Small fruit and vegetable packing houses stack filled boxes by hand. It is heavy work, and the upper layers are out of reach. They need a gantry palletizer that clamps a whole layer of boxes between jaws and sets it on a pallet on the floor. A pallet truck must be able to fetch the full pallet straight from the front.

A small machine builder will make about twenty a year, each to order for one customer. It has two fitters, no money for moulds or press tools, and machining travels of 2.0 by 1.0 m. Customers far from the builder want wearing parts they can buy locally. The site supplies the fence and light curtain.

If power or air fails, a gripped layer must stay held and the head must stay up. Work under the raised head needs a mechanical lock.

| Need | Target or limit |
|---|---|
| Layer | four boxes of 590 x 395 x 233 mm in two rows, 150 kg |
| Rate | at least 2 layers a minute |
| Pallet | 1200 x 800 x 144 mm, on the floor |
| Stack height | up to 2.5 m with pallet |
| Box infeed | roller tops at 775 mm |
| Floor space, cabinet door shut | 4.3 x 2.1 m |
| Room height | 4.4 m |
| Mass, without boxes | at most 1.4 t |
| Electric supply | 3 x 400 V, 3 kW of installed motors |
| Air | 6 bar, at most 60 normal litres a minute at 2 layers a minute |
| Surroundings | dusty, damp packing hall; IP54 |
| Safety | EN 415-4 |
| Direct cost | about 20,000 euros |

## Design

**What the layer asks of the machine**

1. *Loads.* The layer weighs 150 x 9.81 = 1471 N. I allow 150 kg for the trolley with its jaws and 130 kg for the carriage, so the lift carries 430 kg. Two layers a minute leave 30 s for a cycle.

**Keeping the pallet's front open**

2. *Layout.* A portal with posts at both ends of the pallet would carry the head without overhang, but its front posts would stand beside the pallet truck's way, open to knocks, and add to the cost. I put four posts of 100 x 100 x 5 tube around the infeed table instead. Two beams reach out over the pallet, with the layer's centre 895 mm ahead of the front posts. Floor runners pass on both sides of the pallet and are anchored.

3. *Fitting the room.* The cabinet stands over the rear of the table, not behind it, which saves length. Counterweights run inside the front posts, which saves width. The tower is 3700 mm high, and the hoist's terminal box tops out at 4011 mm.

**Lifting an overhung head**

4. *Two chains, light weights.* Weights that balanced the head and half the layer would total 355 kg and push the machine past 1.4 t. Two bars of 80 x 80 x 800, 40 kg each, keep the chains taut and leave (430 - 80) x 9.81 = 3.4 kN to lift. The 1.85 kW brake motor with its 20:1 worm box gives 4.7 kN at 315 mm/s. The 10B-1 chains break at 22 kN. The near one carries about 2.3 kN.

5. *One shaft for both chains.* It keeps the two sides level. At 30 mm diameter it twists by about 0.8 mm at the far sprocket's rim (74 N m over 1605 mm). Where it overhangs the far bearing by 95 mm, chain and weight together pull with 2.5 kN and bend it to 90 MPa. C45 endures about 250 MPa in rotating bending, and half of that under a bearing ring.

6. *Guide wheels.* The layer is set down 190 mm to the near side, so the near wheels take more: about 1.35 kN m over 489 mm of wheel spacing, or 2.76 kN. Wheels of 80 x 40 are rated at 2.9 kN. The post sees 1.35 kN m / 54 cm³ = 25 MPa. Eccentric pins press the treads 0.4 mm into the posts, so unloaded wheels stay in contact. What the opposite wheel still pushes back adds to the 2.76 kN, and is yet to be worked out.

**Carrying the layer across**

7. *Beams.* Each is a folded channel, 130 x 60 x 5, with the trolley's wheels running inside it. The near beam carries about 1.65 kN, 800 mm ahead of its last fixing screws: 1.32 kN m / 45 cm³ = 29 MPa for the channel alone. A 40 mm tube below stiffens it and takes the sensor cables.

8. *Two belts on one shaft.* A single central belt would let the off-centre layer yaw the trolley. A 0.37 kW motor at 15:1 gives 30 N m, or 630 N at the 47.7 mm pulley radius. That accelerates 300 kg at about 2 m/s². Two idlers wrap each belt 135 degrees round its pulley, so the belt can lie open in the beam without a return run.

**Holding boxes by their sides**

9. *Floating jaws.* With a separate cylinder fixed to the frame for each jaw, the stronger side would push the layer off its place. Two cylinders of 50 mm bore pull the jaws toward each other instead, with 2 x 1649 mm² x 0.6 MPa = 1980 N. At an assumed friction of 0.6 on the rubber, the two jaws hold 2380 N, 1.6 times the layer.

10. *Centre plate.* Squeezed against each other, the rows would depend on box-to-box friction. A 4 mm plate between them gives each row a firm face. Two slim cylinders move the plate, and with it the gripped layer, to the pallet's centre line against shock absorbers. A friction clamp should hold twice its load, and the jaws alone hold 1.6 times, so the plate has their rubber on both faces: 4 x 0.6 x 1980 = 4750 N, 3.2 times the layer. The rubber is 2 mm thick, for a layer of 2 x 395 + 4 + 2 x 2 = 798 mm on the 800 mm pallet; the jaws' 5 mm would make it 804. The plate must still draw out without lifting boxes, which is to be tested.

11. *Jaw arms.* Each 12 mm arm takes 990 N. At the 41 mm waist, 990 N x 147.5 mm / 3360 mm³ = 43 MPa. A cut edge under endless repeats allows about 68 MPa. The arm widens to 65 mm at the root, where the moment is largest.

12. *Air.* A layer uses about 26 normal litres when the jaws close at 6 bar and open at 3, or 52 a minute. Opening at 6 bar would need about 64, which is over the limit. At 2.5 layers a minute the machine would take about 66.

**Making two rows from one infeed**

13. *Feed along, push across.* Twenty-eight rollers, all but the front one powered, bring two boxes to the end stop. A belt-driven bar then slides that row across. Its 12 mm fingers come up through the 20 mm gaps between rollers. The bar is only 10 mm high, so the near jaw closes over it.

**Stopping safely, and moving the cables**

14. *Failure.* Spring brakes hold the drives, and check valves hold the jaws. The stop circuit has two channels and also dumps the air. Two 12 mm index bolts lock the carriage to the front posts at one height. A slack chain trips a switch.

15. *Cables and hose.* They climb a duct, hang in a 50-link energy chain to the carriage, and cross to the trolley in a second chain lying on its side.

**How cost and twenty a year shape the parts**

- The structure is S235: sawn tube, and laser-cut or folded plate, welded. Castings would need patterns.
- Rail seats are milled after welding, so heat cannot pull them out of line. The longest seat is 1392 mm, inside the 2 m travel.
- Shafts are C45 bright bar with milled keyseats. Those of the hoist shaft span 1722 mm, which the 2 m travel still takes in one setting.
- The pusher, rollers and traverse share one gearmotor size. Every guide wheel and belt idler uses the same bearing and pin.
- Motors, chains, belts, rails, cylinders and wheels are catalogue parts that a customer can replace.
- The tower is painted and most moving-head plates are zinc-plated, against the damp.

**Assembly and service**

1. Weld, paint and anchor the tower.
2. Build the table with pusher, rollers and gate; slide it in from the rear. Fit the cabinet.
3. Build the trolley with jaws, drive and belts. Bring the beams on from both sides and fit the cross tie.
4. Run the carriage in from the front, fit the guide wheels and set them by their eccentrics.
5. With the index bolts in, fix the chains to the carriage, lower the weights into the posts and fit the hoist.
6. Fit ducts, energy chains, sensors and pallet guide; wire, pipe and test.

For service, the index bolts hold the carriage up while fitters work on the head.

**Check against the brief**

| Target | Verdict |
|---|---|
| 150 kg layer | Lift force met, 3.4 of 4.7 kN. Grip calculated at 3.2 times the layer; to be tested on damp boxes |
| 2 layers a minute | To be tested. For the top layer: lift 11.3 s, traverse 6.6 s, jaws 2.7 s, which leaves 9 s for ramps and slow approach |
| Pallet on the floor | Met: the layer's underside gets down to 120 mm, below the pallet's 144. Its front is open for the truck, and the jaws rise to 2813 mm, over a full stack |
| 2.5 m stack | Met: the layer's underside reaches 2778 mm, and 2267 is needed |
| Infeed 775 mm | Met: roller axes at 750 mm, plus 25 mm of radius |
| Floor space and height | Met: 3.81 x 1.85 m of 4.3 x 2.1 m, and 4.01 m high of 4.4 m |
| 1.4 t | Estimated 1.25 t; to be weighed |
| 400 V, 3 kW of motors | Met: 1.85 + 3 x 0.37 = 2.96 kW |
| 60 l/min of air | 52 calculated; to be tested |
| IP54 | Motors are IP55, cabinet filters IP54; the finished cabinet is to be tested. The valves, encoder, sensors and the controls in the cabinet door have no rating yet, and must be ordered to IP54 |
| Layer held, head up | Provided by check valves and brake; to be tested |
| Mechanical lock | Met, at one height: the loaded carriage puts 2.27 kN on the near bolt, 7.5 mm out, which bends it to 100 MPa; hardened 42CrMo4 yields above 600 |
| EN 415-4 | Missed until the carriage has its catch and stronger guide wheels, which are still to be worked out; then to be assessed |
| 20,000 euros | Not costed; parts and hours must be priced before release. Served by shared drives and bearings, air jaws, and parts without moulds or press tools |

The hoist has one brake and no safety catch, and pallets are fetched from under its beams. The carriage needs a catch that grips the front posts if it falls too fast; the jolt, and the squeeze on the posts' 5 mm walls with the counterweights inside, have to be worked out.

The near guide wheels have only about 5 % in hand at rest, and less or nothing once the opposite wheels' push is counted, so the lift must start and stop gently. The spring brake cannot: a stop from 315 mm/s within 0.6 s uses that up, so these wheels need a higher rating at the same width, worked out for a brake stop with that push included.

Weak spots: the rear wheels pass the side rails with 2.7 mm, so a weld seam there must be ground flush. Whether the welded tower's tolerances leave that gap open is to be worked out before release. The pusher bar suits these boxes, and smaller ones need a longer bar.

**What could still bring the head or its layer down**

The catch and the stronger wheels are not yet in the model that follows. Both hold up its release.

design.py (build123d, millimetres) builds the pieces and their assembly, and ends with product, the parts list, where each made piece names the folder of its shop programs. Its other words: bodies: what moves as one, the first standing still; joins: how the copies of a body hold; joints: a tree, each at 0 in the pose drawn; stops: copies that meet at the end of a range; couples: gears, screws, belts and cables; followers: pushed along until they touch; cables: drawn only; order: each copy with the way it comes from, and how far; show: about six seconds of the product at work; stands: false if it is held, hung or bolted down; mounted: what a wall, door or bench holds; beside: lies by the product; slings: cloth or cord fast to two bodies; bends: pressed aside as the other moves; carries: the load of its use; yearly: how many are made in a year; spec: the ratings, loads, sizes and flows of such a product; drives: what moves each axis; tools: tool points with their payload. Part 1 of 7:

FILE: design.py
"""Layer palletizer with clamping jaws: chain lift, belt traverse, air jaws and a roller table with a cross pusher."""

import itertools
import math
from collections import defaultdict, namedtuple
from contextlib import contextmanager

from build123d import *


# x runs from the table to the pallet, with 0 on the front posts; the near side is -y.
FRONT, REAR, FAR, NEAR, UP, DOWN = (Vector(v) for v in ((1, 0, 0), (-1, 0, 0), (0, 1, 0), (0, -1, 0), (0, 0, 1), (0, 0, -1)))
SIDES = (-1, 1)
Tube = namedtuple("Tube", "w h wall")

# Threads and screws (ISO 261, ISO 273, ISO 4762, ISO 7380)
PITCH = {3: 0.5, 4: 0.7, 5: 0.8, 6: 1, 8: 1.25, 10: 1.5, 12: 1.75, 14: 2, 16: 2}
FINE_PITCH = {8: 1, 10: 1.25, 12: 1, 16: 1.5, 20: 1.5}  # on barrel sensors (IEC 60947-5-2), piston rods, shock absorbers and index bolts
TAP_DRILL = {3: 2.5, 4: 3.3, 5: 4.2, 6: 5, 8: 6.8, 10: 8.5, 12: 10.2, 14: 12, 16: 14}
CLEAR = {3: 3.4, 4: 4.5, 5: 5.5, 6: 6.6, 8: 9, 10: 11, 12: 13.5, 16: 16.5}
CAP_HEAD = {3: 5.5, 4: 7, 5: 8.5, 6: 10, 8: 13, 10: 16, 12: 18, 14: 21}
BUTTON_HEAD = {4: 7.6, 5: 9.5, 6: 10.5, 8: 14, 10: 17.5}
SUNK_HEAD = 2.24  # times the thread, ISO 10642
NUT = {5: (8, 4.7), 8: (13, 6.8), 12: (18, 10.8), 16: (24, 14.8)}  # across flats and height, ISO 4032
THIN_NUT = {8: (13, 4), 10: (16, 5), 12: (18, 6), 16: (24, 8), 20: (30, 10)}  # ISO 4035
RIVET_NUT = {4: (6, 10), 5: (7, 12), 6: (9, 14)}  # hole and length, for thin tube walls
CLINCH_HOLE, STANDOFF_HOLE, STUD_D, STUD_L = 5.4, 7.1, 5, 12
VENT, LEAD_IN = 6, 1

# Tower
POST, SIDE_RAIL, HEAD_BEAM = Tube(100, 100, 5), Tube(50, 100, 5), Tube(150, 100, 8)  # walls
TOWER_H, POST_Y, REAR_X, MID_RAIL_Z = 3700, 850, -990, 1725
INNER_Y, OUTER_Y = POST_Y - POST.h / 2, POST_Y + POST.h / 2
FOOT_PLATE, REAR_FOOT_X, FOOT_X, ANCHOR_HOLE = (200, 150, 5), -1095, (0, 685), 18  # for M16 floor anchors
ANCHOR_X, REAR_ANCHOR_X = (-75, 75), (-75, 25)  # each leaves room for a socket beside the floor tie
RUNNER_X, RUNNER_HOLES, LIFTING_HOLE_X = (-1145, 735), (-835, 232, 675), 627
RUNNER_TOP, TIE_TOP = FOOT_PLATE[2] + POST.h, FOOT_PLATE[2] + SIDE_RAIL.w
CAP_T = 3
HEAD_BEAM_X = (HEAD_BEAM.w - POST.w) / 2
GUIDE_CHANNEL, GUIDE_Z = Tube(60, 30, 6), (420, 3350)
LOWER_DUCT, LOWER_DUCT_Z = Tube(50, 50, 2), (545, 2400)
UPPER_DUCT, UPPER_DUCT_Z = Tube(30, 30, 1.5), (LOWER_DUCT_Z[1] + 80, 3640)
DUCT_Y, DUCT_X, DUCT_SCREW = -819, REAR_X + POST.w / 2, 13
EARTH_Y, EARTH_Z = -POST_Y, 440
SWITCH, SWITCH_HOLES = (35, 40, 70), (-22, -2)
LIFT_SWITCH_Y, LIFT_SWITCH_Z = 814, (500, 1030, 3330)  # bottom limit, reference and top limit
BUFFER_D, BUFFER_H, TOP_BUFFER_Y, LOW_BUFFER_Y, STRIKER = 40, 32, 740, 775, (50, 40)

# Hoist
Gearmotor = namedtuple("Gearmotor", "centres half top width bore hub worm flange neck frame body cowl lid feet screw ratio")
HOIST = Gearmotor(75, 86, 119, 112, 30, 50, 44, 200, 120, 176, 190, 148, (160, 110, 138), (60, 45), 10, 20)  # size 75 worm box, IEC 90 B5 motor
SMALL = Gearmotor(50, 60, 84, 85, 25, 40, 30, 160, 80, 128, 130, 105, (90, 80, 102), (40, 35), 8, 15)  # size 50 worm box, IEC 71 B5 motor
HUB_SHORT, HUB_LONG, FACE_HOLES = 3.5, 12, 30
CHAIN_PITCH, CHAIN_ROLLER, CHAIN_PIN, CHAIN_INNER, CHAIN_PLATE, SPROCKET_TEETH = 15.875, 10.16, 5.08, 9.65, 14.7, 17  # ISO 606, 10B-1
SPROCKET_R = CHAIN_PITCH / 2 / math.sin(math.pi / SPROCKET_TEETH)
SPROCKET_L, SPROCKET_HUB = 30, 60
GEARBOX_Y, GEARBOX_PLATE_T, GEARBOX_SCREWS = -745, 12, [(x, y) for x in (-25, 75) for y in (-660, -620)]
HOIST_X, HOIST_Z = SPROCKET_R, TOWER_H + GEARBOX_PLATE_T + HOIST.half
CHAIN_Y, HOIST_SHAFT_Y = 860, 868
RISER, RISER_X, PILLOW_Y = Tube(60, 40, 4), (-110, 135), 765
PILLOW_H, PILLOW_BOLTS, PILLOW_FOOT, PILLOW_SLOT = 43, 121, 17, (21, 17)  # UCP206
PAD_T = HOIST_Z - PILLOW_H - TOWER_H - RISER.h
KEY_W, KEY_H, KEY_SEAT, LONG_KEY, SHORT_KEY = 8, 7, 4, 63, 22  # DIN 6885 A
STRIP_W, STRIP_T, STRIP_BOTTOM, STRIP_SCREWS = 60, 4, 3635, [(21, 3665), (37, 3665)]
ENCODER_D, ENCODER_SHAFT, ENCODER_PCD, ENCODER_REACH = 40, 8, 30, 19
COUPLING_D, COUPLING_L, COUPLING_HUB, DOWEL_L, DOWEL_SEAT = 20, 27, 9, 30, 16
FRONT_LINKS, REAR_LINKS = 70, 128
ANCHOR_NECK, ANCHOR_THREAD, WEIGHT_THREAD = 30, 110, 32
ANCHOR_DROP, ANCHOR_WASHER, CHAIN_SWITCH_OFF, CHAIN_SWITCH_L = 8, (44, 4), 17, 30  # a slack chain lets its anchor drop away from a switch
WEIGHT_W, WEIGHT_L, WEIGHT_PAD_T, WEIGHT_PLAY, SLEEVE_D, WASHER_T = 80, 800, 10, 2, 16, 2.5
WEIGHT_OFF, SEAM_NOTCH = CHAIN_Y - POST_Y, (40, 3)
CARRIAGE_EYE_Z = HOIST_Z - FRONT_LINKS * CHAIN_PITCH
WEIGHT_EYE_Z = HOIST_Z + CHAIN_PITCH / 2 - REAR_LINKS * CHAIN_PITCH
WEIGHT_TOP = WEIGHT_EYE_Z - ANCHOR_NECK - WEIGHT_PAD_T

# Wheels: one pin and one bearing serve every wheel and roller
WHEEL_D, HUB_D, WHEEL_PRELOAD = 80, 64, 0.4  # the treads' squeeze keeps the unloaded wheel of each pair on its post
WHEEL_W, NARROW_W = 40, 30
BEARING_BORE, BEARING_D, BEARING_W = 20, 47, 20.6  # 3204-2RS
COLLAR_D, COLLAR_L, PIN_L, SPIGOT_L, PIN_THREAD = 26, 22, 47, 28, 16
PIN_FLATS, PIN_FLATS_L, PIN_PILOT, PIN_HOLE, ECCENTRIC = 27, 11, 6, 16.1, 1
CLIP_GROOVE, RING_GROOVE, HUB_SHOULDER_D = (19, 1.3), (49.5, 1.85), 41  # DIN 471 and DIN 472
WHEEL_MID = COLLAR_L + BEARING_W / 2
IDLER_D, IDLER_FLANGE_D, IDLER_W, IDLER_LIP = 60, 66, 32, 3

# Carriage
BEAM_X, BEAM_Y, BEAM_TOP, BEAM_H, BEAM_W, BEAM_T, BEAM_R = (-1096, 1330), 783, 2560, 130, 60, 5, 5
BEAM_Z, WEB_Y, LIP_Y = BEAM_TOP - BEAM_H / 2, BEAM_Y - BEAM_T, BEAM_Y - BEAM_W
TRACK_Z, ROOF_Z = BEAM_TOP - BEAM_H + BEAM_T, BEAM_TOP - BEAM_T
SQUARE_40 = Tube(40, 40, 3)
UNDER_Z = BEAM_TOP - BEAM_H - SQUARE_40.h / 2
CABLE_HOLE, UNDER_HOLES, WEB_HOLES = 20, (-157, 140, 789, 1184), {-1: [(630, 2455), (1132, 2468)], 1: [(23, 2468)]}
SPARE_HOLE, UNDER_SPARES, WEB_SPARES = 6, (680, 715), [(1310, 2450), (1310, 2540)]
THICK, PLATE = 12, 8
WHEEL_PLATE_W, WHEEL_PLATE_Z, GUIDE_WHEEL_Z = 230, (2190, 2765), (2234, 2723)
GUIDE_WHEEL_X = POST.w / 2 + WHEEL_D / 2 - WHEEL_PRELOAD
SIDE_WHEEL_X, SIDE_WHEEL_Y, SIDE_WHEEL_Z = -30, INNER_Y - WHEEL_D / 2 + WHEEL_PRELOAD, 2300
BEAM_SCREWS = [(x, z) for x in (-95, -60, 60, 95) for z in (2452, 2535)]
ANCHOR_LUG, ANCHOR_LUG_Z = (50, 20), 2616
BOLT_THREAD, BOLT_D, BOLT_STROKE, BOLT_HOLE, BOLT_Z = 20, 12, 12, 16, 2222  # locks the raised carriage to the posts for work under it, and stops short of the weight inside
CROSS_TIE, CONDUIT, CROSS_TIE_Z, CONDUIT_GAP, CONDUIT_HOLE_Y = Tube(50, 50, 4), Tube(40, 40, 3), 2715, 50, 690
CONDUIT_TOP = CROSS_TIE_Z + CROSS_TIE.h / 2 + CONDUIT.h
TIE_SCREWS = [(x, z) for x in (-42, 42) for z in (2680, 2748)]
END_SCREWS = [(y, z) for y in (737, 764) for z in (2490, 2540)]
END_BUFFER, TAIL_ROLLER_Z = (745, 2462), 2484
NOSE_LUG_Y, NOSE_LUG_Z, NOSE_SCREW_Z, UNDER_Y = WEB_Y - THICK / 2, (2506, 2549), (2516, 2539), BEAM_Y - SQUARE_40.w / 2
ROD_X, ROD_Y, ROD_D, ROD_Z = (320, 1250), 800, 12, (2036, 2428)
ROD_CLAMP, ROD_CLAMP_SCREWS = (64, 30, 30), 21
CELL_FOOT_D, CELL_FOOT_H, CELL_NECK, CELL_SOCKET, CELL_Z = 36, 46, (12, 32), 20, 11
FLAG, SLOW_ZONE = (60, 16, 5), 150
LIFT_RANGE = (-1870, TOWER_H - HEAD_BEAM.h - BUFFER_H - CONDUIT_TOP)
SHELF_TOP = WHEEL_PLATE_Z[0] - PLATE + LIFT_RANGE[0] - BUFFER_H

# Energy chains
LOOP_R, LINK_T, LINK_WALL, LINK_PITCH = 140, 28, 1.5, 33
END_L, HANGER_T = 32, 4
END_HOLE = END_L / 2
LYING_H, LYING_BEND_X, LYING_ENDS, LYING_PAD = 75, 870, (-425, 720), 2.5
LYING_Y = -BEAM_Y + LYING_PAD + LINK_T / 2 + LOOP_R
HANGING_W, HANGING_X = 50, DUCT_X + LOWER_DUCT.w + LINK_T / 2 + LOOP_R
HANGER_X, HANGER_TOP = (HANGING_X + LOOP_R + LINK_T / 2, -470), BEAM_TOP + LYING_H
KNEE_R, KNEE_RUN, CHAIN_SLACK = 55, 10, BUFFER_H / 2 + LINK_PITCH  # the hanging chain's links bend both ways: its moving end lies level on the hanger, and turns up once the carriage is far below the fixed end
KNEE_X, KNEE_Z = HANGING_X + LOOP_R + KNEE_R, HANGER_TOP + LINK_T / 2 - KNEE_R
FIXED_END_Z, MOVING_END_X = LOWER_DUCT_Z[1] - LOWER_DUCT.w - END_L, KNEE_X + KNEE_RUN  # where the links leave their end brackets
HANGING_L = CHAIN_SLACK + math.pi / 2 * KNEE_R + max(  # from the fixed end to the top of the knee: a link to spare with the carriage deep in its lower or upper buffers
    math.hypot(2 * LOOP_R + KNEE_RUN, FIXED_END_Z - (KNEE_Z + 2 * KNEE_R + LIFT_RANGE[0])) - KNEE_RUN,
    KNEE_Z + LIFT_RANGE[1] - FIXED_END_Z + math.pi * LOOP_R)
HANGING_BEND_Z = round((FIXED_END_Z + KNEE_Z + math.pi * (LOOP_R + KNEE_R / 2) - HANGING_L) / 2)
HANGER_SCREWS = [(-550, UNDER_Z), (-495, UNDER_Z), (-520, 2535)]

# Trolley
HEAD_X, SIDE_Y, SIDE_L, SIDE_Z = 895, 712, 880, (2422, 2556)
CROSS_TUBE, CROSS_X, CROSS_Z = Tube(50, 50, 6), 410, 2450
SEAT_W, SEAT_DEPTH, SEAT_R = 21, 1, 6  # for a profile rail, milled after welding
RAIL_Z = CROSS_Z - CROSS_TUBE.h / 2 + SEAT_DEPTH
TROLLEY_WHEEL_X, TROLLEY_WHEEL_Z = 285, TRACK_Z + WHEEL_D / 2 - WHEEL_PRELOAD
STEER_X, STEER_Y, STEER_LUG_W, STEER_LUG_Z = 355, WEB_Y - BEARING_D / 2 - 0.2, 50, 2462
STRIKER_X = STEER_X + STEER_LUG_W / 2 + PLATE
BELT_PITCH, BELT_W, BELT_BACK, BELT_TOOTH, PULLEY_TEETH, PULLEY_D = 10, 25, 2, 2.5, 30, 93.65  # T10, DIN 7721
PULLEY_W, PULLEY_HUB, TAKE_UP = 28, 12, 8  # belts and the feed chain are tensioned in slots
PULLEY_R = PULLEY_TEETH * BELT_PITCH / 2 / math.pi
SHAFT_X, SHAFT_Z, BELT_Y, DRIVE_Y = 25, 2506, SIDE_Y + PLATE + WHEEL_MID, -45
BELT_CLAMP, SADDLE_W, SADDLE_T, SADDLE_SCREWS = (80, 42, 15), 48, 5, [(x, y) for x in (-30, 30) for y in (-16, 16)]
CLAMP_SCREWS, BELT_TEETH, LOOP_TEETH = (-15, 15), (203, 42), 12  # teeth behind and ahead of the pulley's lowest one, and each side of it in the loop
BELT_Z = ROOF_Z - BELT_CLAMP[2]
IDLER_SPAN, IDLER_RISE = 86, BELT_Z - BELT_BACK - IDLER_D / 2 - SHAFT_Z  # two idlers lead each belt under its pulley, with 11 teeth in mesh
OMEGA_CENTRES, OMEGA_RADII = math.hypot(IDLER_SPAN, IDLER_RISE), PULLEY_D / 2 + BELT_BACK + IDLER_D / 2
HALF_WRAP = 90 + math.degrees(math.atan2(IDLER_RISE, IDLER_SPAN) - math.acos(OMEGA_RADII / OMEGA_CENTRES))
OMEGA_L = OMEGA_RADII * math.radians(HALF_WRAP) + math.sqrt(OMEGA_CENTRES ** 2 - OMEGA_RADII ** 2)
BELT_RUNS = [(teeth + 0.5) * BELT_PITCH - OMEGA_L for teeth in BELT_TEETH]  # each from the top of its idler to the belt's end
BELT_CLAMP_X = [HEAD_X + SHAFT_X + s * (IDLER_SPAN + run - BELT_CLAMP[0] / 2) for s, run in zip(SIDES, BELT_RUNS)]
FLANGE_BOLTS, FLANGE_FOOT, FLANGE_HOLE = 99, 13, 16  # UCFL205
BEARER = Tube(100, 30, 5)
BEARER_TOP = SHAFT_Z - SMALL.half
VALVE_X, VALVE, VALVE_SCREWS = 210, (120, 70, 60), 50
TRAY_POST, TRAY_X, TRAY_T, TRAY_W, TRAY_SCREW_Z = (10, 25), 390, 4, 60, (2441, 2459)
TRAY_Y = LYING_Y + LOOP_R + LINK_T / 2
SHELF, SHELF_L, SHELF_Z, SHELF_SCREWS = Tube(60, 40, 5), 780, 2580, (-190, 190)
CAM_SWITCH, CAM_SWITCH_X, STOP_TRACK_Y, FAST_TRACK_Y = (80, 22, 20), (-255, -95, 185), 734, 756
CAM_SWITCH_AT = list(zip(CAM_SWITCH_X, (STOP_TRACK_Y, FAST_TRACK_Y, STOP_TRACK_Y)))  # each switch can reach only its own flag
TRAVERSE_RANGE = (BEAM_X[0] + THICK + BUFFER_H - (HEAD_X - STRIKER_X), BEAM_X[1] - BUFFER_H - (HEAD_X + STRIKER_X))

# Jaws
GUIDE_W, GUIDE_H, GUIDE_SEAT, GUIDE_GRID, BLOCK, BLOCK_HOLES = 20, 17.5, 9, 60, (44, 77, 30), (16, 18)  # size 20 profile rail
BLOCK_THREAD = 6  # as in HGH20CA and HSR20R
JAW_RAIL_L, STOP = 1380, (30, 20, 20)
JAW_BUFFER_W, SEAM_BEVEL = 40, 4  # the near jaw is home before its cylinders reach their cushions
JAW_BLOCK_Y = (JAW_RAIL_L / 2 - BLOCK[1] / 2, JAW_RAIL_L / 2 - BLOCK[1] / 2 - 90)
SLIDER_TOP = RAIL_Z - BLOCK[2]
SLIDER_X, SLIDER_Y, ARM_W = (-25, 80), (530, 710), 35
JAW_L, JAW_TOP, JAW_T, FACING_T, RIB_TOP, RIB_T = 1180, 2140, 6, 5, 2070, 12
NEAR_JAW_H, FAR_JAW_H = 85, 115  # the near jaw closes over the pusher's bar
JAW_HOLES, JAW_HOLE_Z, RIB_SCREWS = (150, 565), 2122, (110, 330, 550)
ARM_Y, ARM_SCREWS = SLIDER_Y[1] - ARM_W / 2, 9
ARM_WAIST_W, ARM_ROOT_W = 41, 65  # above the jaw the arm widens with the grip's bending moment
ARM_FLARE_Z, ARM_WAIST_Z, ARM_WAIST_R, ARM_ROOT_R = JAW_TOP + 5, 2230, 200, 40  # up to its waist, over the boxes' rim, it stays behind the facing
JAW_FACE_Y = SLIDER_Y[1] - ARM_W - JAW_T - FACING_T
RAM_X, RAM_Z, RAM_BORE, RAM_ROD, RAM_STROKE, RAM_LUG_Y, RAM_L = 55, 2428, 50, 20, 560, 684, 694
CENTRE_Y, CENTRE_L, CENTRE_T, CENTRE_Z, CENTRE_NOTCH, CENTRE_FLANGE = 90, 1260, 4, (2030, 2386), (55, 30), 30
CENTRE_SCREWS = [(-8, 2320), (55, 2320)]
CENTRE_FACING_T = 2  # keeps the layer within the pallet's width
SHIFT_Z, SHIFT_BORE, SHIFT_ROD, SHIFT_STROKE, SHIFT_L = 2358, 25, 10, 300, 462
SHIFT_TRAVEL = 282  # ends on the shock absorbers' bodies, short of the cylinders' caps
SHOCK_D, SHOCK_L, SHOCK_ROD, SHOCK_STROKE, SHOCK_X, SHOCK_Z, SHOCK_LUG_R = 20, 73, 6, 15, -51, 2362, 21
SHOCK_Y, SHOCK_LUG_Y = CENTRE_Y - SHIFT_TRAVEL, CENTRE_Y - SHIFT_TRAVEL - 18

# Table
TABLE_Y, TABLE_Z, TABLE_T, TABLE_FLANGE, TABLE_FRONT, TABLE_REAR = 670, (645, 762), 4, 35, -35, {-1: -1985, 1: -2100}
TABLE_SCREW_Y = 648
ROLLER_D, ROLLER_Z, ROLLER_PITCH, AXLE_D, AXLE_THREAD = 50, 750, 70, 12, 18
ROLLER_X = [-65 - k * ROLLER_PITCH for k in range(28)]
DECK_Z = ROLLER_Z + ROLLER_D / 2
FEED_PITCH, FEED_ROLLER, FEED_INNER, FEED_PLATE, FEED_TEETH, DRIVE_TEETH, FEED_LINKS = 9.525, 6.35, 5.72, 8.2, 14, 18, 203  # ISO 606, 06B-1
FEED_R, DRIVE_R = (FEED_PITCH / 2 / math.sin(math.pi / teeth) for teeth in (FEED_TEETH, DRIVE_TEETH))
FEED_X, FEED_Y, FEED_Z = -2035, 636, ROLLER_Z - FEED_R - DRIVE_R
FEED_IDLER_X = FEED_X + FEED_LINKS * FEED_PITCH
WEAR_STRIP, WEAR_STRIP_X, WEAR_SCREWS = (40, 25), (-1990, -140), (-1900, -1480, -1060, -640, -220)
WEAR_STRIP_Z = FEED_Z + DRIVE_R - FEED_PLATE / 2 - 0.2 - WEAR_STRIP[1] / 2
GUARD_X, GUARD_T, GUARD_TOP, GUARD_SCREWS, GUARD_SCREW_Z = (TABLE_REAR[1], -32), 2, 779, (-1850, -1290, -730, -170), 735
WALL_Y, WALL_SLOT, WALL_SCREWS = TABLE_Y - TABLE_T - WEAR_STRIP[0], 34, [x + 35 for x in WEAR_SCREWS]  # shuts the chain in from the inner side
STUB_L, LONG_KEY_AT, SHORT_KEY_END = 138, 46, 15
END_STOP_Z, END_STOP_SCREWS = (735, 805), [(-58, 715), (-82, 715)]
SQUARE_25, STOP_BAR_L = Tube(25, 25, 2), 1280
STOP_FACE_X = TABLE_FRONT + TABLE_T - SQUARE_25.w
PUNCHED_X, PUNCHED_Z = (-1730, -1640, -1570, -1530, -1500, -1430, -1355, -1325), 703
LEG, LEG_X, LEG_Y, LEG_BOTTOM, LEG_CAP_SCREWS = Tube(80, 40, 4), {"front": -100, "rear": -1370}, 650, 75, 58
SHOE_SCREWS, FRONT_BRACE_Z = (-20, 25), 535
TAIL_TUBE_X, TAIL_TUBE_Y = TABLE_REAR[-1] + SQUARE_40.w / 2, (-740, 668)
TAIL_Z = TABLE_Z[0] - SQUARE_40.h / 2
JUNCTION, JUNCTION_AT, JUNCTION_SCREWS, JUNCTION_HOLE_Z, BOX_LID = (160, 120, 62), (-1905, 730), 55, 714, 14
JUNCTION_HOLES = (-15, 15)
AIR_Y, AIR_SCREWS = {"Air set": -300, "Dump valve": -410, "Gate valve": -520}, 40
COUNTER, COUNTER_X, COUNTER_SCREWS = (24, 44, 30), -1364, 16  # looks up between two rollers

# Pusher and entry gate
PUSH_X, PUSH_SPAN, PUSH_Y, PUSH_RANGE = -590, 100, -310, (-210, 745)
PUSH_Z = TABLE_Z[0] - CROSS_TUBE.h / 2
PUSH_RAIL_Y = (PUSH_Y + PUSH_RANGE[0] - BLOCK[1] / 2, PUSH_Y + PUSH_RANGE[1] + BLOCK[1] / 2)
PUSH_INNER = PUSH_SPAN - CROSS_TUBE.w / 2
PUSH_OUTER = PUSH_SPAN + CROSS_TUBE.w / 2
PUSH_DRIVE_Y, PUSH_IDLER_Y, PUSH_MOUNT, SPACER = 540, -598, 52, (18, 30)
PUSH_MOUNT_SCREWS = (PUSH_DRIVE_Y - PUSH_MOUNT, PUSH_DRIVE_Y + PUSH_MOUNT)
PUSH_PLATE_X = PUSH_X - PUSH_OUTER - SPACER[1]
PUSH_BELT_X = PUSH_X - PUSH_INNER + 11 + PULLEY_HUB + PULLEY_W / 2
PUSH_SHAFT_L = PUSH_BELT_X + PULLEY_W / 2 - (PUSH_PLATE_X - THICK - SMALL.width - HUB_LONG)
PUSH_RAIL_Z = TABLE_Z[0] - SEAT_DEPTH
SLED_Z, SLED_X, SLED_W = PUSH_RAIL_Z + BLOCK[2], (-125, 160), 80
PUSH_BELT_Z = SLED_Z - SADDLE_T - BELT_BACK
FINGER_X, PUSH_BAR, PUSH_FACE_Y, PUSH_BAR_Z = ROLLER_PITCH, (820, 25, 10), -410, DECK_Z + 3  # a flat that skims the rollers
BRIDGE_Y, IDLER_SCREW_Z = -664, (610, 630)
GATE_Y, GATE_STROKE, GATE, GATE_Z = -375, 80, (340, 50, 5), 815
HAT_T, HAT_INSIDE, HAT_DEPTH, HAT_LIP, HAT_Z = 3, 64, 40, 32, (460, 770)
GATE_PAD, GATE_PAD_SCREWS = (70, 100), [(y, z) for y in (-20, 20) for z in (-35, 35)]
GATE_BODY, GATE_BODY_TOP, GATE_BORE, GATE_ROD, GATE_STUD = (48, 124), 575, 32, 12, (10, 19)
GATE_SCREWS, GATE_BODY_SCREWS = 15, [(y, z) for y in (-16, 16) for z in (-105, -15)]
GATE_RAIL_L, GATE_STEM, GATE_FOOT = 160, (50, 10), (28, 40)  # the stem runs on a ball rail, so that the boxes don't push on the piston rod
HAT_X, GATE_TOP = TABLE_REAR[-1] - PLATE, GATE_Z + GATE[1] / 2
GATE_RAIL_X, GATE_ROD_X = HAT_X - HAT_T - BLOCK[2], HAT_X - HAT_T - GATE_BODY[0] / 2
GATE_BLOCK_Z, GATE_FOOT_Z = GATE_TOP - GATE_RAIL_L + BLOCK[1] / 2, GATE_TOP - GATE_RAIL_L - 2

# Cabinet
CABINET_X, CABINET_Y, CABINET_Z, CABINET_W, CABINET_H, CABINET_D = -1910, 310, 935, 660, 750, 235
SKIN, CABINET_LIP, DOOR_D, DOOR_W, DOOR_SWING = 1.5, 18, 20, 652, 120
STAND_X, STAND_Y, STAND_BOTTOM = CABINET_X - CABINET_D, (CABINET_W - SQUARE_40.w) / 2, 90
FLOOR_SCREWS = [(x, y) for x in (-180, -70) for y in (-STAND_Y, STAND_Y)]
ENTRY, ENTRY_X, ENTRY_HOLES = (50, 316, 12), -120, [24 * k - 132 for k in range(12)]
MAINS, POWER, SIGNAL, SCREENED, SENSOR, WIRE, HOSE, PIPE = 12, 10, 8, 6, 4, 5, 10, 6  # diameters of cables and hoses
ENTRY_CABLES = (POWER, SCREENED, POWER, SIGNAL, POWER, POWER, SIGNAL, MAINS, WIRE, SCREENED)  # two more grommets are left for the fence switch and the light curtain
FILTER_W, FILTER_HOLE, FILTER_X, FILTER_Z = 150, 124, -115, {"Filter fan": 220, "Outlet filter": 620}  # in the far wall
FILTER_SCREWS = [(a * 68, b * 68) for a in SIDES for b in SIDES]
ISOLATOR, ISOLATOR_Z, ISOLATOR_SPINDLE, HANDLE_T = (64, 70), 420, 12, 8  # between the filters, with its handle outside
ISOLATOR_SCREWS = [(a * 24, b * 24) for a in SIDES for b in SIDES]
PANEL, PANEL_GAP, PANEL_SCREWS = (560, 690, 2), 20, [(y, z) for y in (-260, 260) for z in (50, 700)]
DIN_Z, DIN_L, DIN_SCREWS, INVERTER_Y, INVERTER_Z, INVERTER_SCREWS = (140, 350), 520, (-250, 250), (-200, -110, -20, 70), 560, 82
RESISTOR_Y = 190
FLOOR_STUDS, DOOR_STUDS, PANEL_STUD = [(-170, 240), (-205, 0)], [(270, 260), (0, 40)], (220, 50)  # for the earth leads and the door's check cord
PANEL_UNITS = {"Hoist inverter": (72, 145, 140), "Small inverter": (68, 145, 110), "Brake resistor": (60, 145, 32)}  # width, height, depth
TERMINAL, TERMINAL_AT, TERMINAL_SCREWS = (190, 135), (5, 545), [(y, z) for y in (-88, 88) for z in (-60, 60)]
BUTTON_HOLE, BUTTON_Z, BUTTON_Y = 22.5, 428, {"Reset button": 88, "Stop button": 25, "Selector": -62}  # IEC 60947-5-1
LOCK_Y, LOCK_Z = -297, (70, 655)
HINGE_OFF, HINGE_Z, HINGE_LEAF, HINGE_SCREW_X, HINGE_SCREWS = 7, (130, 620), 3.5, {"frame": 20, "door": -9}, (-17, 17)
DIN_GEAR = {  # width, height, depth, rail, place along it
    "Breaker": (54, 85, 72, 0, -145), "Contactor": (45, 80, 90, 0, -25), "Terminal row": (150, 60, 45, 0, 160),
    "Power supply": (65, 125, 115, 1, -195), "PLC": (200, 100, 75, 1, -45), "Safety relay": (45, 100, 112, 1, 85), "Brake relays": (62, 80, 70, 1, 145)}

# Pallet, guides and boxes
PALLET, PALLET_Y = (1200, 800, 144), -190  # EN 13698-1
PALLET_STOP, PALLET_STOP_Y, GUIDE_FLAT, GUIDE_END_X = Tube(50, 50, 5), (-660, 260), (50, 6), 1600
GUIDE_ROD_D, GUIDE_ROD_Z, GUIDE_POST_X, STRAP_Y = 12, 45, (340, 890, 1440), (-560, 200)
GUIDE_POST, GUIDE_COVER, GUIDE_NOSE_L = (40, 8), (115, 50, 3), 115
GUIDE_ANCHOR_X, STOP_ANCHOR_Y, GUIDE_ANCHOR_EDGE = (420, 875, 1330), (-420, 60), 20  # holes for M10 floor anchors
PALLET_REAR = HEAD_X - PALLET[0] / 2
CRATE, CRATE_WALL = (590, 395, 233), 6
LAYER_X, ROW_Y = STOP_FACE_X - CRATE[0] - 1, (PUSH_FACE_Y + CRATE[1] / 2 + 1, 308)
PUSH_SWITCH_Y = (PUSH_Y + PUSH_RANGE[0], round(PUSH_Y + ROW_Y[1] - ROW_Y[0] + SLED_W / 2))  # home, and the far row's place
FLAG_X = (LAYER_X + CAM_SWITCH_X[0] - FLAG[0] / 2, HEAD_X + CAM_SWITCH_X[2] + FLAG[0] / 2)  # the stops over the table and over the pallet
FAST_X = (LAYER_X + CAM_SWITCH_X[1] + SLOW_ZONE, HEAD_X + CAM_SWITCH_X[1] - SLOW_ZONE)  # the head creeps unless the middle switch sees this strip
GRIP_PLAY = 0.5
ROW_CLOSING = ROW_Y[1] - ROW_Y[0] - CRATE[1] - CENTRE_T - 2 * (CENTRE_FACING_T + GRIP_PLAY)
CENTRE_GRIP = CENTRE_Y - ROW_Y[0] - CRATE[1] / 2 - CENTRE_FACING_T - GRIP_PLAY
CARRY, CARRY_TURN = Vector(HEAD_X - LAYER_X, CENTRE_GRIP - SHIFT_TRAVEL, 0), 0.01


# ---------------------------------------------------------------- features

def facing(point, way=UP, x=None):
    """A place whose z axis points along way."""
    return Plane(origin=point, x_dir=x, z_dir=way).location


def block(x0, x1, y0, y1, z0, z1, mode=Mode.ADD):
    with Locations(((x0 + x1) / 2, (y0 + y1) / 2, (z0 + z1) / 2)):
        Box(abs(x1 - x0), abs(y1 - y0), abs(z1 - z0), mode=mode)


def boss(d, way, length, *points, mode=Mode.ADD):
    with Locations(*[facing(p, way) for p in points]):
        Cylinder(d / 2, length, align=(Align.CENTER, Align.CENTER, Align.MIN), mode=mode)


def drill(d, way, depth, *points):
    boss(d, way, depth, *points, mode=Mode.SUBTRACT)


def slot(d, way, depth, along, *points):
    """A hole that is drawn out by the take-up."""
    with BuildSketch(*[Plane(origin=p, x_dir=along, z_dir=way) for p in points]) as slots:
        SlotCenterToCenter(TAKE_UP, d)
    extrude(slots.sketch, depth, dir=way, mode=Mode.SUBTRACT)


def blind(d, way, depth, *points):
    """A hole that ends in the drill's point."""
    drill(d, way, depth, *points)
    with Locations(*[facing(Vector(p) + way * depth, way) for p in points]):
        Cone(d / 2, 0, 0.3 * d, align=(Align.CENTER, Align.CENTER, Align.MIN), mode=Mode.SUBTRACT)


def blind_tap(d, way, depth, *points):
    blind(TAP_DRILL[d], way, depth + 3 * PITCH[d], *points)
    drill(d, way, depth, *points)


def countersink(d, way, depth, *points):
    drill(CLEAR[d], way, depth, *points)
    with Locations(*[facing(p, way) for p in points]):
        Cone(SUNK_HEAD * d / 2, d / 2, (SUNK_HEAD - 1) * d / 2, align=(Align.CENTER, Align.CENTER, Align.MIN), mode=Mode.SUBTRACT)


def across(way, start=0):
    """The sketch plane square to an axis, with z upward in it where it can be."""
    return Plane(origin=way * start, x_dir=FAR if way.X else FRONT, z_dir=NEAR if way.Y else way)


def tube(section, way, start, end):
    """A cold-formed hollow section along an axis."""
    with BuildSketch(across(way, start)) as profile:
        RectangleRounded(section.w, section.h, 2 * section.wall)
        RectangleRounded(section.w - 2 * section.wall, section.h - 2 * section.wall, section.wall, mode=Mode.SUBTRACT)
    extrude(profile.sketch, end - start, dir=way)


def plate(way, thickness, *corners, radius=0, mode=Mode.ADD):
    """A flat outline, half its thickness to each side of the sketch plane. Two corners give a rectangle."""
    if len(corners) == 2:
        (u0, v0), (u1, v1) = corners
        corners = ((u0, v0), (u1, v0), (u1, v1), (u0, v1))
    with BuildSketch(across(way, -thickness / 2)) as outline:
        Polygon(*corners, align=None)
        if radius:
            fillet(outline.vertices(), radius)
    extrude(outline.sketch, thickness, dir=way, mode=mode)


def folded(way, start, end, t, r, *corners):
    """Sheet with square bends of inside radius r. Its one face follows the corners, the metal lies to their left."""
    points = [Vector(c) for c in corners]
    runs = [(b - a).normalized() for a, b in zip(points, points[1:])]
    lefts = [Vector(-v.Y, v.X) * t for v in runs]
    other = [points[0] + lefts[0], *(p + a + b for p, a, b in zip(points[1:], lefts, lefts[1:])), points[-1] + lefts[-1]]
    with BuildSketch(across(way, start)) as profile:
        Polygon(*points, *other[::-1], align=None)
        for p, q, a, b in zip(points[1:], other[1:], runs, runs[1:]):
            outside, inside = (p, q) if a.cross(b).Z > 0 else (q, p)
            fillet(profile.vertices().sort_by_distance(inside)[0], r)
            fillet(profile.vertices().sort_by_distance(outside)[0], r + t)
    extrude(profile.sketch, end - start, dir=way)


def turned(*corners, way=UP, origin=(0, 0, 0), mode=Mode.ADD):
    """A half section of (radius, length) corners, revolved."""
    frame = Plane(origin=origin, z_dir=way)
    with BuildSketch(Plane(origin=origin, x_dir=frame.x_dir, z_dir=-frame.y_dir)) as section:
        Polygon(*corners, align=None)
    revolve(section.sketch, Axis(origin, way), mode=mode)


def shaft(d, y0, y1):
    r = d / 2
    turned((0, y0), (r - LEAD_IN, y0), (r, y0 + LEAD_IN), (r, y1 - LEAD_IN), (r - LEAD_IN, y1), (0, y1), way=FAR)


def keyseat(d, length, *places):
    """Closed keyseats on top of a shaft that lies along y."""
    with BuildSketch(Plane.XY.offset(d / 2 - KEY_SEAT)) as seats:
        with Locations(*[(0, y) for y in places]):
            SlotOverall(length, KEY_W, rotation=90)
    extrude(seats.sketch, KEY_H, mode=Mode.SUBTRACT)


def keyed_bore(d, y0, y1):
    drill(d, FAR, y1 - y0, (0, y0, 0))
    block(-KEY_W / 2, KEY_W / 2, y0, y1, 0, d / 2 + KEY_H - KEY_SEAT + 0.3, Mode.SUBTRACT)


def polar(r, degrees):
    return (r * math.cos(math.radians(degrees)), r * math.sin(math.radians(degrees)))


def sprocket_teeth(teeth, radius, roller, width, first=0):
    """A toothed disc about y. Its first gap lies so many degrees above +x."""
    with BuildSketch(across(FAR, -width / 2)) as disc:
        Circle(radius + 0.33 * roller)
        with PolarLocations(radius, teeth, first):
            Circle(0.51 * roller, mode=Mode.SUBTRACT)
            Polygon(polar(0.51 * roller, 115), polar(0.51 * roller, -115), (roller, -1.02 * roller), (roller, 1.02 * roller), align=None, mode=Mode.SUBTRACT)
    extrude(disc.sketch, width, dir=FAR)


# ---------------------------------------------------------------- tower

def foot_plate(anchors):
    length, width, t = FOOT_PLATE
    with BuildPart() as part:
        plate(UP, t, (-length / 2, -width / 2), (length / 2, width / 2), radius=4)
        drill(ANCHOR_HOLE, UP, t, *[(x, 25 - width / 2, -t / 2) for x in anchors])
    return part.part


def make_foot_plate():
    return foot_plate(ANCHOR_X)


def make_rear_foot_plate():
    return foot_plate(REAR_ANCHOR_X)


def make_runner():
    with BuildPart() as part:
        tube(POST, FRONT, RUNNER_X[0] + CAP_T, RUNNER_X[1])
        drill(25, DOWN, POST.wall, *[(x, 0, POST.h / 2) for x in RUNNER_HOLES])
        drill(25, FAR, POST.w, (LIFTING_HOLE_X, -POST.w / 2, 12))
    return part.part


def make_front_post():
    with BuildPart() as part:
        tube(POST, UP, 0, TOWER_H - RUNNER_TOP)
        drill(5, FAR, POST.wall, *[(x, -POST.h / 2, z - RUNNER_TOP) for x, z in STRIP_SCREWS])
        drill(BOLT_HOLE, NEAR, POST.wall, (0, POST.h / 2, BOLT_Z - RUNNER_TOP))
    return part.part


def duct_screws(span):
    return (span[0] + DUCT_SCREW, span[1] - DUCT_SCREW)


def rear_post(holes):
    with BuildPart() as part:
        tube(POST, UP, 0, TOWER_H - RUNNER_TOP - CAP_T)
        drill(5, REAR, POST.wall, *[(POST.w / 2, y, z - RUNNER_TOP) for y, z in holes])
        drill(VENT, FRONT, POST.wall, (-POST.w / 2, 0, 40))
    return part.part


def make_near_rear_post():
    return rear_post([(DUCT_Y + POST_Y, z) for span in (LOWER_DUCT_Z, UPPER_DUCT_Z) for z in duct_screws(span)] + [(EARTH_Y + POST_Y, EARTH_Z)])


def make_far_rear_post():
    return rear_post([(LIFT_SWITCH_Y - POST_Y, z + dz) for z in LIFT_SWITCH_Z for dz in SWITCH_HOLES])


def make_post_cap():
    with BuildPart() as part:
        plate(UP, CAP_T, (-POST.w / 2, -POST.h / 2), (POST.w / 2, POST.h / 2), radius=2 * POST.wall)
    return part.part


def make_side_rail():
    half = (-REAR_X - POST.w) / 2
    with BuildPart() as part:
        tube(SIDE_RAIL, FRONT, -half, half)
        drill(VENT, UP, SIDE_RAIL.wall, (0, 0, -SIDE_RAIL.h / 2))
    return part.part


def make_top_tie():
    with BuildPart() as part:
        tube(SIDE_RAIL, FAR, -INNER_Y, INNER_Y)
        drill(VENT, UP, SIDE_RAIL.wall, (0, 0, -SIDE_RAIL.h / 2))
    return part.part


def make_floor_tie():
    with BuildPart() as part:
        tube(Tube(SIDE_RAIL.h, SIDE_RAIL.w, SIDE_RAIL.wall), FAR, -INNER_Y, INNER_Y)
        drill(5, REAR, SIDE_RAIL.wall, *[(SIDE_RAIL.h / 2, y, 0) for y in STRAP_Y])
    return part.part


def make_head_beam():
    with BuildPart() as part:
        tube(HEAD_BEAM, FAR, CAP_T - INNER_Y, INNER_Y - CAP_T)
        drill(8, DOWN, HEAD_BEAM.wall, *[(x - HEAD_BEAM_X, y, HEAD_BEAM.h / 2) for x, y in GEARBOX_SCREWS])
        drill(8, UP, HEAD_BEAM.wall, *[(-HEAD_BEAM_X, s * TOP_BUFFER_Y, -HEAD_BEAM.h / 2) for s in SIDES])
    return part.part


def make_head_cap():
    with BuildPart() as part:
        plate(FAR, CAP_T, (-HEAD_BEAM.w / 2, -HEAD_BEAM.h / 2), (HEAD_BEAM.w / 2, HEAD_BEAM.h / 2), radius=2 * HEAD_BEAM.wall)
    return part.part


def make_guide_channel():
    w, h, wall = GUIDE_CHANNEL
    with BuildPart() as part:
        block(-h, 0, -w / 2, w / 2, 0, GUIDE_Z[1] - GUIDE_Z[0])
        block(-h, -wall, wall - w / 2, w / 2 - wall, 0, GUIDE_Z[1] - GUIDE_Z[0], Mode.SUBTRACT)
    return part.part


def make_buffer_shelf():
    with BuildPart() as part:
        plate(UP, THICK, (-30, -25), (30, INNER_Y - LOW_BUFFER_Y), radius=3)
        drill(8, UP, THICK, (0, 0, -THICK / 2))
    return part.part


def make_striker():  # meets a buffer with its whole face
    with BuildPart() as part:
        plate(UP, PLATE, (-STRIKER[0] / 2, -STRIKER[1] / 2), (STRIKER[0] / 2, STRIKER[1] / 2), radius=3)
    return part.part


def make_leg_pad():
    with BuildPart() as part:
        plate(UP, THICK, (-40, -30), (42, 30), radius=4)
        drill(8, UP, THICK, *[(x, 0, -THICK / 2) for x in SHOE_SCREWS])
    return part.part


def make_bearing_riser():
    with BuildPart() as part:
        tube(RISER, FRONT, *RISER_X)
        drill(16, DOWN, RISER.wall, *[(HOIST_X + s * PILLOW_BOLTS / 2, 0, RISER.h / 2) for s in SIDES])  # room for the screws' tips
    return part.part


def make_bearing_pad():
    with BuildPart() as part:
        block(*RISER_X, -RISER.w / 2, RISER.w / 2, 0, PAD_T)
        drill(14, UP, PAD_T, *[(HOIST_X + s * PILLOW_BOLTS / 2, 0, 0) for s in SIDES])
    return part.part


def duct(section, span, holes=()):
    """Both ends are mitred, which bares the back wall for a screw."""
    length = span[1] - span[0]
    with BuildPart() as part:
        tube(section, UP, 0, length)
        for z, way in ((0, 1), (length, -1)):
            split(bisect_by=Plane(origin=(-section.w / 2, 0, z), z_dir=(-1, 0, way)))
        drill(CLEAR[5], FRONT, section.wall, *[(-section.w / 2, 0, z - span[0]) for z in duct_screws(span)])
        if holes:
            drill(RIVET_NUT[4][0], REAR, section.wall, *holes)
    return part.part


def make_lower_duct():
    return duct(LOWER_DUCT, LOWER_DUCT_Z, [(LOWER_DUCT.w / 2, s * END_HOLE, FIXED_END_Z + END_HOLE - LOWER_DUCT_Z[0]) for s in SIDES])


def make_upper_duct():
    return duct(UPPER_DUCT, UPPER_DUCT_Z)


# ---------------------------------------------------------------- hoist

def gearbox_feet(size):
    return [(sx * size.feet[0], sy * size.feet[1]) for sx in SIDES for sy in SIDES]


def make_gearbox_plate():
    t = GEARBOX_PLATE_T
    with BuildPart() as part:
        plate(UP, t, (-HOIST.half - 4, -HOIST.width / 2 - 6), (HOIST.half, 145), radius=6)
        countersink(10, UP, t, *[(x, y, -t / 2) for x, y in gearbox_feet(HOIST)])
        drill(CLEAR[8], UP, t, *[(x - HOIST_X, y - GEARBOX_Y, -t / 2) for x, y in GEARBOX_SCREWS])
    return part.part


SPROCKET_KEY_Y = CHAIN_Y + CHAIN_INNER / 2 - SPROCKET_L / 2


def make_hoist_shaft():
    with BuildPart() as part:
        shaft(HOIST.bore, -HOIST_SHAFT_Y, HOIST_SHAFT_Y)
        keyseat(HOIST.bore, LONG_KEY, GEARBOX_Y)
        keyseat(HOIST.bore, SHORT_KEY, -SPROCKET_KEY_Y, SPROCKET_KEY_Y)
        blind(ENCODER_SHAFT, FAR, DOWEL_SEAT + 1, (0, -HOIST_SHAFT_Y, 0))
    return part.part


ENCODER_HOLES = [polar(ENCODER_PCD / 2, a) for a in (90, 210, 330)]


def make_encoder_strip():
    with BuildPart() as part:
        plate(FAR, STRIP_T, (-STRIP_W / 2, STRIP_BOTTOM - HOIST_Z), (STRIP_W / 2, 25), radius=3)
        drill(14, FAR, STRIP_T, (0, -STRIP_T / 2, 0))
        drill(CLEAR[3], FAR, STRIP_T, *[(x, -STRIP_T / 2, z) for x, z in ENCODER_HOLES])
        drill(7, FAR, STRIP_T, *[(x - HOIST_X, -STRIP_T / 2, z - HOIST_Z) for x, z in STRIP_SCREWS])  # wide, to line the encoder up with the shaft
    return part.part


def make_counterweight():
    with BuildPart() as part:
        block(-WEIGHT_W / 2, WEIGHT_W / 2, -WEIGHT_W / 2, WEIGHT_W / 2, -WEIGHT_L, 0)
        blind_tap(12, DOWN, 30, (0, WEIGHT_OFF, 0))
        blind_tap(12, UP, 30, (0, WEIGHT_OFF, -WEIGHT_L))
    return part.part

def make_weight_pad():
    """Bears at its corners only, so that the post's weld bead may lie on any face."""
    half, (wide, deep) = POST.w / 2 - POST.wall - WEIGHT_PLAY, SEAM_NOTCH
    with BuildPart() as part:
        plate(UP, WEIGHT_PAD_T, (-half, -half), (half, half), radius=8)
        with PolarLocations(half, 4):
            Box(2 * deep, wide, WEIGHT_PAD_T, mode=Mode.SUBTRACT)
        drill(SLEEVE_D + 0.2, UP, WEIGHT_PAD_T, (0, WEIGHT_OFF, -WEIGHT_PAD_T / 2))
    return part.part


# ---------------------------------------------------------------- wheels

PIN_SEAT_END = COLLAR_L + BEARING_W


def make_wheel_pin():
    """The spigot stands off the bearing's axis: a spanner on the flats sets the wheel to its track, and holds the pin against its nut."""
    seat, groove, thread = BEARING_BORE / 2, CLIP_GROOVE[0] / 2, PIN_THREAD / 2
    with BuildPart() as part:
        with BuildSketch():
            RegularPolygon(PIN_FLATS / 2, 6, major_radius=False)
        extrude(amount=PIN_FLATS_L)
        turned((0, 0), (COLLAR_D / 2, 0), (COLLAR_D / 2, COLLAR_L), (seat, COLLAR_L), (seat, PIN_L - 1), (seat - 1, PIN_L), (0, PIN_L))
        turned((groove, PIN_SEAT_END), (seat, PIN_SEAT_END), (seat, PIN_SEAT_END + CLIP_GROOVE[1]), (groove, PIN_SEAT_END + CLIP_GROOVE[1]), mode=Mode.SUBTRACT)
        turned((0, -SPIGOT_L), (thread - 1.5, -SPIGOT_L), (thread, 1.5 - SPIGOT_L), (thread, 0), (0, 0), origin=(ECCENTRIC, 0, 0))
    return part.part


def bearing_seat(width):
    """The bore of a wheel: a shoulder behind the bearing, a ring groove before it, and a lead-in."""
    seat, end = BEARING_D / 2, BEARING_W / 2
    turned((0, -width / 2), (HUB_SHOULDER_D / 2, -width / 2), (HUB_SHOULDER_D / 2, -end), (seat, -end), (seat, end), (RING_GROOVE[0] / 2, end), (RING_GROOVE[0] / 2, end + RING_GROOVE[1]),
           (seat, end + RING_GROOVE[1]), (seat, width / 2 - 0.8), (seat + 0.8, width / 2), (0, width / 2), mode=Mode.SUBTRACT)


def make_belt_idler():
    end, rim = IDLER_W / 2, IDLER_FLANGE_D / 2
    with BuildPart() as part:
        turned((0, -end), (rim, -end), (rim, IDLER_LIP - end), (IDLER_D / 2, IDLER_LIP - end), (IDLER_D / 2, end - IDLER_LIP), (rim, end - IDLER_LIP), (rim, end), (0, end))
        bearing_seat(IDLER_W)
    return part.part


# ---------------------------------------------------------------- carriage

BELT_CLAMP_SCREWS = [x + dx for x in BELT_CLAMP_X for dx in CLAMP_SCREWS]


def beam(side):
    """The origin is at mid height on the web's outer face."""
    corners = [(-side * BEAM_W, BEAM_H / 2), (0, BEAM_H / 2), (0, -BEAM_H / 2), (-side * BEAM_W, -BEAM_H / 2)]
    inward = FAR * -side
    with BuildPart() as part:
        folded(FRONT, *BEAM_X, BEAM_T, BEAM_R, *corners[::-side])
        drill(CLEAR[10], inward, BEAM_T, *[(x, 0, z - BEAM_Z) for x, z in BEAM_SCREWS])
        drill(CABLE_HOLE, inward, BEAM_T, *[(x, 0, z - BEAM_Z) for x, z in WEB_HOLES[side]])
        drill(CLEAR[6], DOWN, BEAM_T, *[(x, side * (BELT_Y - BEAM_Y), BEAM_H / 2) for x in BELT_CLAMP_SCREWS[:2]])
        slot(CLEAR[6], DOWN, BEAM_T, FRONT, *[(x, side * (BELT_Y - BEAM_Y), BEAM_H / 2) for x in BELT_CLAMP_SCREWS[2:]])
        if side < 0:
            drill(5, inward, BEAM_T, (HANGER_SCREWS[2][0], 0, HANGER_SCREWS[2][1] - BEAM_Z))
            drill(SPARE_HOLE, inward, BEAM_T, *[(x, 0, z - BEAM_Z) for x, z in WEB_SPARES])
    return part.part


def make_near_beam():
    return beam(-1)


def make_far_beam():
    return beam(1)


def make_under_tube():
    face = -SQUARE_40.w / 2
    with BuildPart() as part:
        tube(SQUARE_40, FRONT, *BEAM_X)
        drill(CABLE_HOLE, FAR, SQUARE_40.wall, *[(x, face, 0) for x in UNDER_HOLES])
        drill(RIVET_NUT[6][0], FAR, SQUARE_40.wall, *[(x + s * ROD_CLAMP_SCREWS, face, 0) for x in ROD_X for s in SIDES])
        drill(RIVET_NUT[5][0], FAR, SQUARE_40.wall, *[(x, face, 0) for x, _ in HANGER_SCREWS[:2]])
        drill(SPARE_HOLE, FAR, SQUARE_40.wall, *[(x, face, 0) for x in UNDER_SPARES])
    return part.part


def make_end_block():
    deep, half, cut = BEAM_W - BEAM_T, BEAM_H / 2 - BEAM_T, BEAM_R + 1
    with BuildPart() as part:
        plate(FRONT, THICK, (0, -half), (deep - cut, -half), (deep, cut - half), (deep, half - cut), (deep - cut, half), (0, half))
        drill(8, FRONT, THICK, *[(-THICK / 2, y - LIP_Y, z - BEAM_Z) for y, z in (*END_SCREWS, END_BUFFER)])
    return part.part


END_LOW, END_HIGH = UNDER_Z - SQUARE_40.h / 2 - BEAM_Z, BEAM_H / 2


def make_tail_plate():
    roller, reach = TAIL_ROLLER_Z - BEAM_Z, POST_Y - LIP_Y
    with BuildPart() as part:
        plate(FRONT, PLATE, (0, END_LOW), (BEAM_W, END_LOW), (BEAM_W, roller - 22), (reach + 22, roller - 22), (reach + 22, roller + 22), (BEAM_W, roller + 22), (BEAM_W, END_HIGH), (0, END_HIGH), radius=8)
        drill(CLEAR[8], FRONT, PLATE, *[(-PLATE / 2, y - LIP_Y, z - BEAM_Z) for y, z in END_SCREWS])
        drill(PIN_HOLE, FRONT, PLATE, (-PLATE / 2, reach, roller))
    return part.part


def make_nose_plate():
    face = -THICK / 2
    with BuildPart() as part:
        plate(FRONT, THICK, (0, END_LOW), (BEAM_W, END_HIGH), radius=8)
        drill(CLEAR[6], FRONT, THICK, *[(face, NOSE_LUG_Y - LIP_Y, z - BEAM_Z) for z in NOSE_SCREW_Z])
        drill(CLEAR[10], FRONT, THICK, (face, UNDER_Y - LIP_Y, UNDER_Z - BEAM_Z))
        drill(8, FRONT, THICK, (face, END_BUFFER[0] - LIP_Y, END_BUFFER[1] - BEAM_Z))
    return part.part


def make_nose_lug():
    with BuildPart() as part:
        block(-THICK, 0, -THICK / 2, THICK / 2, 0, NOSE_LUG_Z[1] - NOSE_LUG_Z[0])
        drill(6, REAR, THICK, *[(0, 0, z - NOSE_LUG_Z[0]) for z in NOSE_SCREW_Z])
    return part.part


def make_tube_plug():
    half = SQUARE_40.w / 2 - SQUARE_40.wall
    with BuildPart() as part:
        plate(FRONT, THICK, (-half, -half), (half, half), radius=SQUARE_40.wall)
        drill(10, FRONT, THICK, (-THICK / 2, 0, 0))
    return part.part


def make_station_flag():
    with BuildPart() as part:
        plate(UP, FLAG[2], (-FLAG[0] / 2, -FLAG[1] / 2), (FLAG[0] / 2, FLAG[1] / 2), radius=3)
    return part.part


def make_fast_strip():
    with BuildPart() as part:
        block(*FAST_X, -FLAG[1] / 2, FLAG[1] / 2, 0, FLAG[2])
    return part.part


def make_wheel_plate():
    """The origin is level with the middle of the beam."""
    face, window = -THICK / 2, SIDE_WHEEL_Z - BEAM_Z
    with BuildPart() as part:
        plate(FAR, THICK, (-WHEEL_PLATE_W / 2, WHEEL_PLATE_Z[0] - BEAM_Z), (WHEEL_PLATE_W / 2, WHEEL_PLATE_Z[1] - BEAM_Z), radius=6)
        plate(FAR, THICK, (SIDE_WHEEL_X - NARROW_W / 2 - 4, window - 38), (SIDE_WHEEL_X + NARROW_W / 2 + SPIGOT_L + 6, window + 38), radius=6, mode=Mode.SUBTRACT)
        drill(PIN_HOLE, FAR, THICK, *[(s * GUIDE_WHEEL_X, face, z - BEAM_Z) for s in SIDES for z in GUIDE_WHEEL_Z])
        drill(10, FAR, THICK, *[(x, face, z - BEAM_Z) for x, z in BEAM_SCREWS + TIE_SCREWS])
        drill(BOLT_THREAD, FAR, THICK, (0, face, BOLT_Z - BEAM_Z))
    return part.part


def make_side_wheel_lug():
    with BuildPart() as part:
        plate(FRONT, PLATE, (-22, -30), (BEAM_Y - SIDE_WHEEL_Y, 30), radius=3)
        drill(PIN_HOLE, FRONT, PLATE, (-PLATE / 2, 0, 0))
    return part.part


def make_anchor_lug():
    wide, t = ANCHOR_LUG
    with BuildPart() as part:
        block(-wide / 2, wide / 2, BEAM_Y + THICK - CHAIN_Y, wide / 2, -t / 2, t / 2)
        drill(CLEAR[12], UP, t, (0, 0, -t / 2))
        drill(8, UP, t, (0, -CHAIN_SWITCH_OFF, -t / 2))
    return part.part


def make_cross_tie():
    with BuildPart() as part:
        tube(CROSS_TIE, FAR, PLATE - BEAM_Y, BEAM_Y - PLATE)
        drill(VENT, UP, CROSS_TIE.wall, (0, 0, -CROSS_TIE.h / 2))
    return part.part


def make_conduit():
    with BuildPart() as part:
        tube(CONDUIT, FAR, 0, BEAM_Y - PLATE - CONDUIT_GAP / 2)
        drill(CABLE_HOLE, DOWN, CONDUIT.wall, (0, CONDUIT_HOLE_Y - CONDUIT_GAP / 2, CONDUIT.h / 2))
    return part.part


def make_tie_flange():
    with BuildPart() as part:
        plate(FAR, PLATE, (-58, -52), (58, CONDUIT_TOP - CROSS_TIE_Z), radius=5)
        drill(CLEAR[10], FAR, PLATE, *[(x, -PLATE / 2, z - CROSS_TIE_Z) for x, z in TIE_SCREWS])
    return part.part


LYING_SCREW_Z = BEAM_TOP + LYING_H / 2


def make_chain_hanger():
    """Its flange guides the hanging chain, which ends on its shelf; its ear takes the lying chain. The origin is in its corner, on the beam's face."""
    reach, shelf, ear, ear_z = DUCT_Y + BEAM_Y, MOVING_END_X - HANGER_X[0], LYING_ENDS[0] + END_L - HANGER_X[0], LYING_SCREW_Z - BEAM_Z
    edge, top = reach - HANGING_W / 2, HANGER_TOP - BEAM_Z
    with BuildPart() as part:
        folded(UP, UNDER_Z - 15 - BEAM_Z, KNEE_Z - BEAM_Z, HANGER_T, HANGER_T, (HANGER_X[1] - HANGER_X[0], 0), (0, 0), (0, edge))
        folded(FRONT, shelf, shelf + END_L, HANGER_T, HANGER_T, (0, ear_z), (0, top), (edge, top))
        block(shelf, ear, -HANGER_T, 0, ear_z - HANGING_W / 2, ear_z + HANGING_W / 2)
        drill(CLEAR[5], NEAR, HANGER_T, *[(x - HANGER_X[0], 0, z - BEAM_Z) for x, z in HANGER_SCREWS])
        drill(4, NEAR, HANGER_T, *[(ear - END_HOLE, 0, ear_z + s * END_HOLE) for s in SIDES])
        drill(4, DOWN, HANGER_T, *[(shelf + END_HOLE, reach + s * END_HOLE, top) for s in SIDES])
    return part.part


def make_rod_clamp():
    """The origin is on the rod's axis; the block's back is toward +y."""
    length, deep, high = ROD_CLAMP
    back = ROD_Y - BEAM_Y
    with BuildPart() as part:
        block(-length / 2, length / 2, back - deep, back, -high / 2, high / 2)
        drill(ROD_D + 0.1, UP, high, (0, 0, -high / 2))
        drill(CLEAR[6], FAR, deep, *[(s * ROD_CLAMP_SCREWS, back - deep, 0) for s in SIDES])
        drill(6, FAR, deep - back, (0, back - deep, 0))
    return part.part


def make_cell_rod():
    with BuildPart() as part:
        boss(ROD_D, UP, ROD_Z[1] - ROD_Z[0], (0, 0, 0))
    return part.part


CELL_SCREW_Z = CELL_FOOT_H - 7


def make_cell_foot():
    r = CELL_FOOT_D / 2
    with BuildPart() as part:
        turned((0, 0), (r, 0), (r, 2 * CELL_Z), CELL_NECK, (CELL_NECK[0], CELL_FOOT_H), (0, CELL_FOOT_H))
        blind(ROD_D + 0.1, DOWN, CELL_SOCKET, (0, 0, CELL_FOOT_H))
        drill(12, FRONT, CELL_FOOT_D, (-r, 0, CELL_Z))
        drill(6, FRONT, r, (-r, 0, CELL_SCREW_Z))
    return part.part


# ---------------------------------------------------------------- trolley

SHELF_SCREW_Z = SHELF_Z - SHELF.h + 7
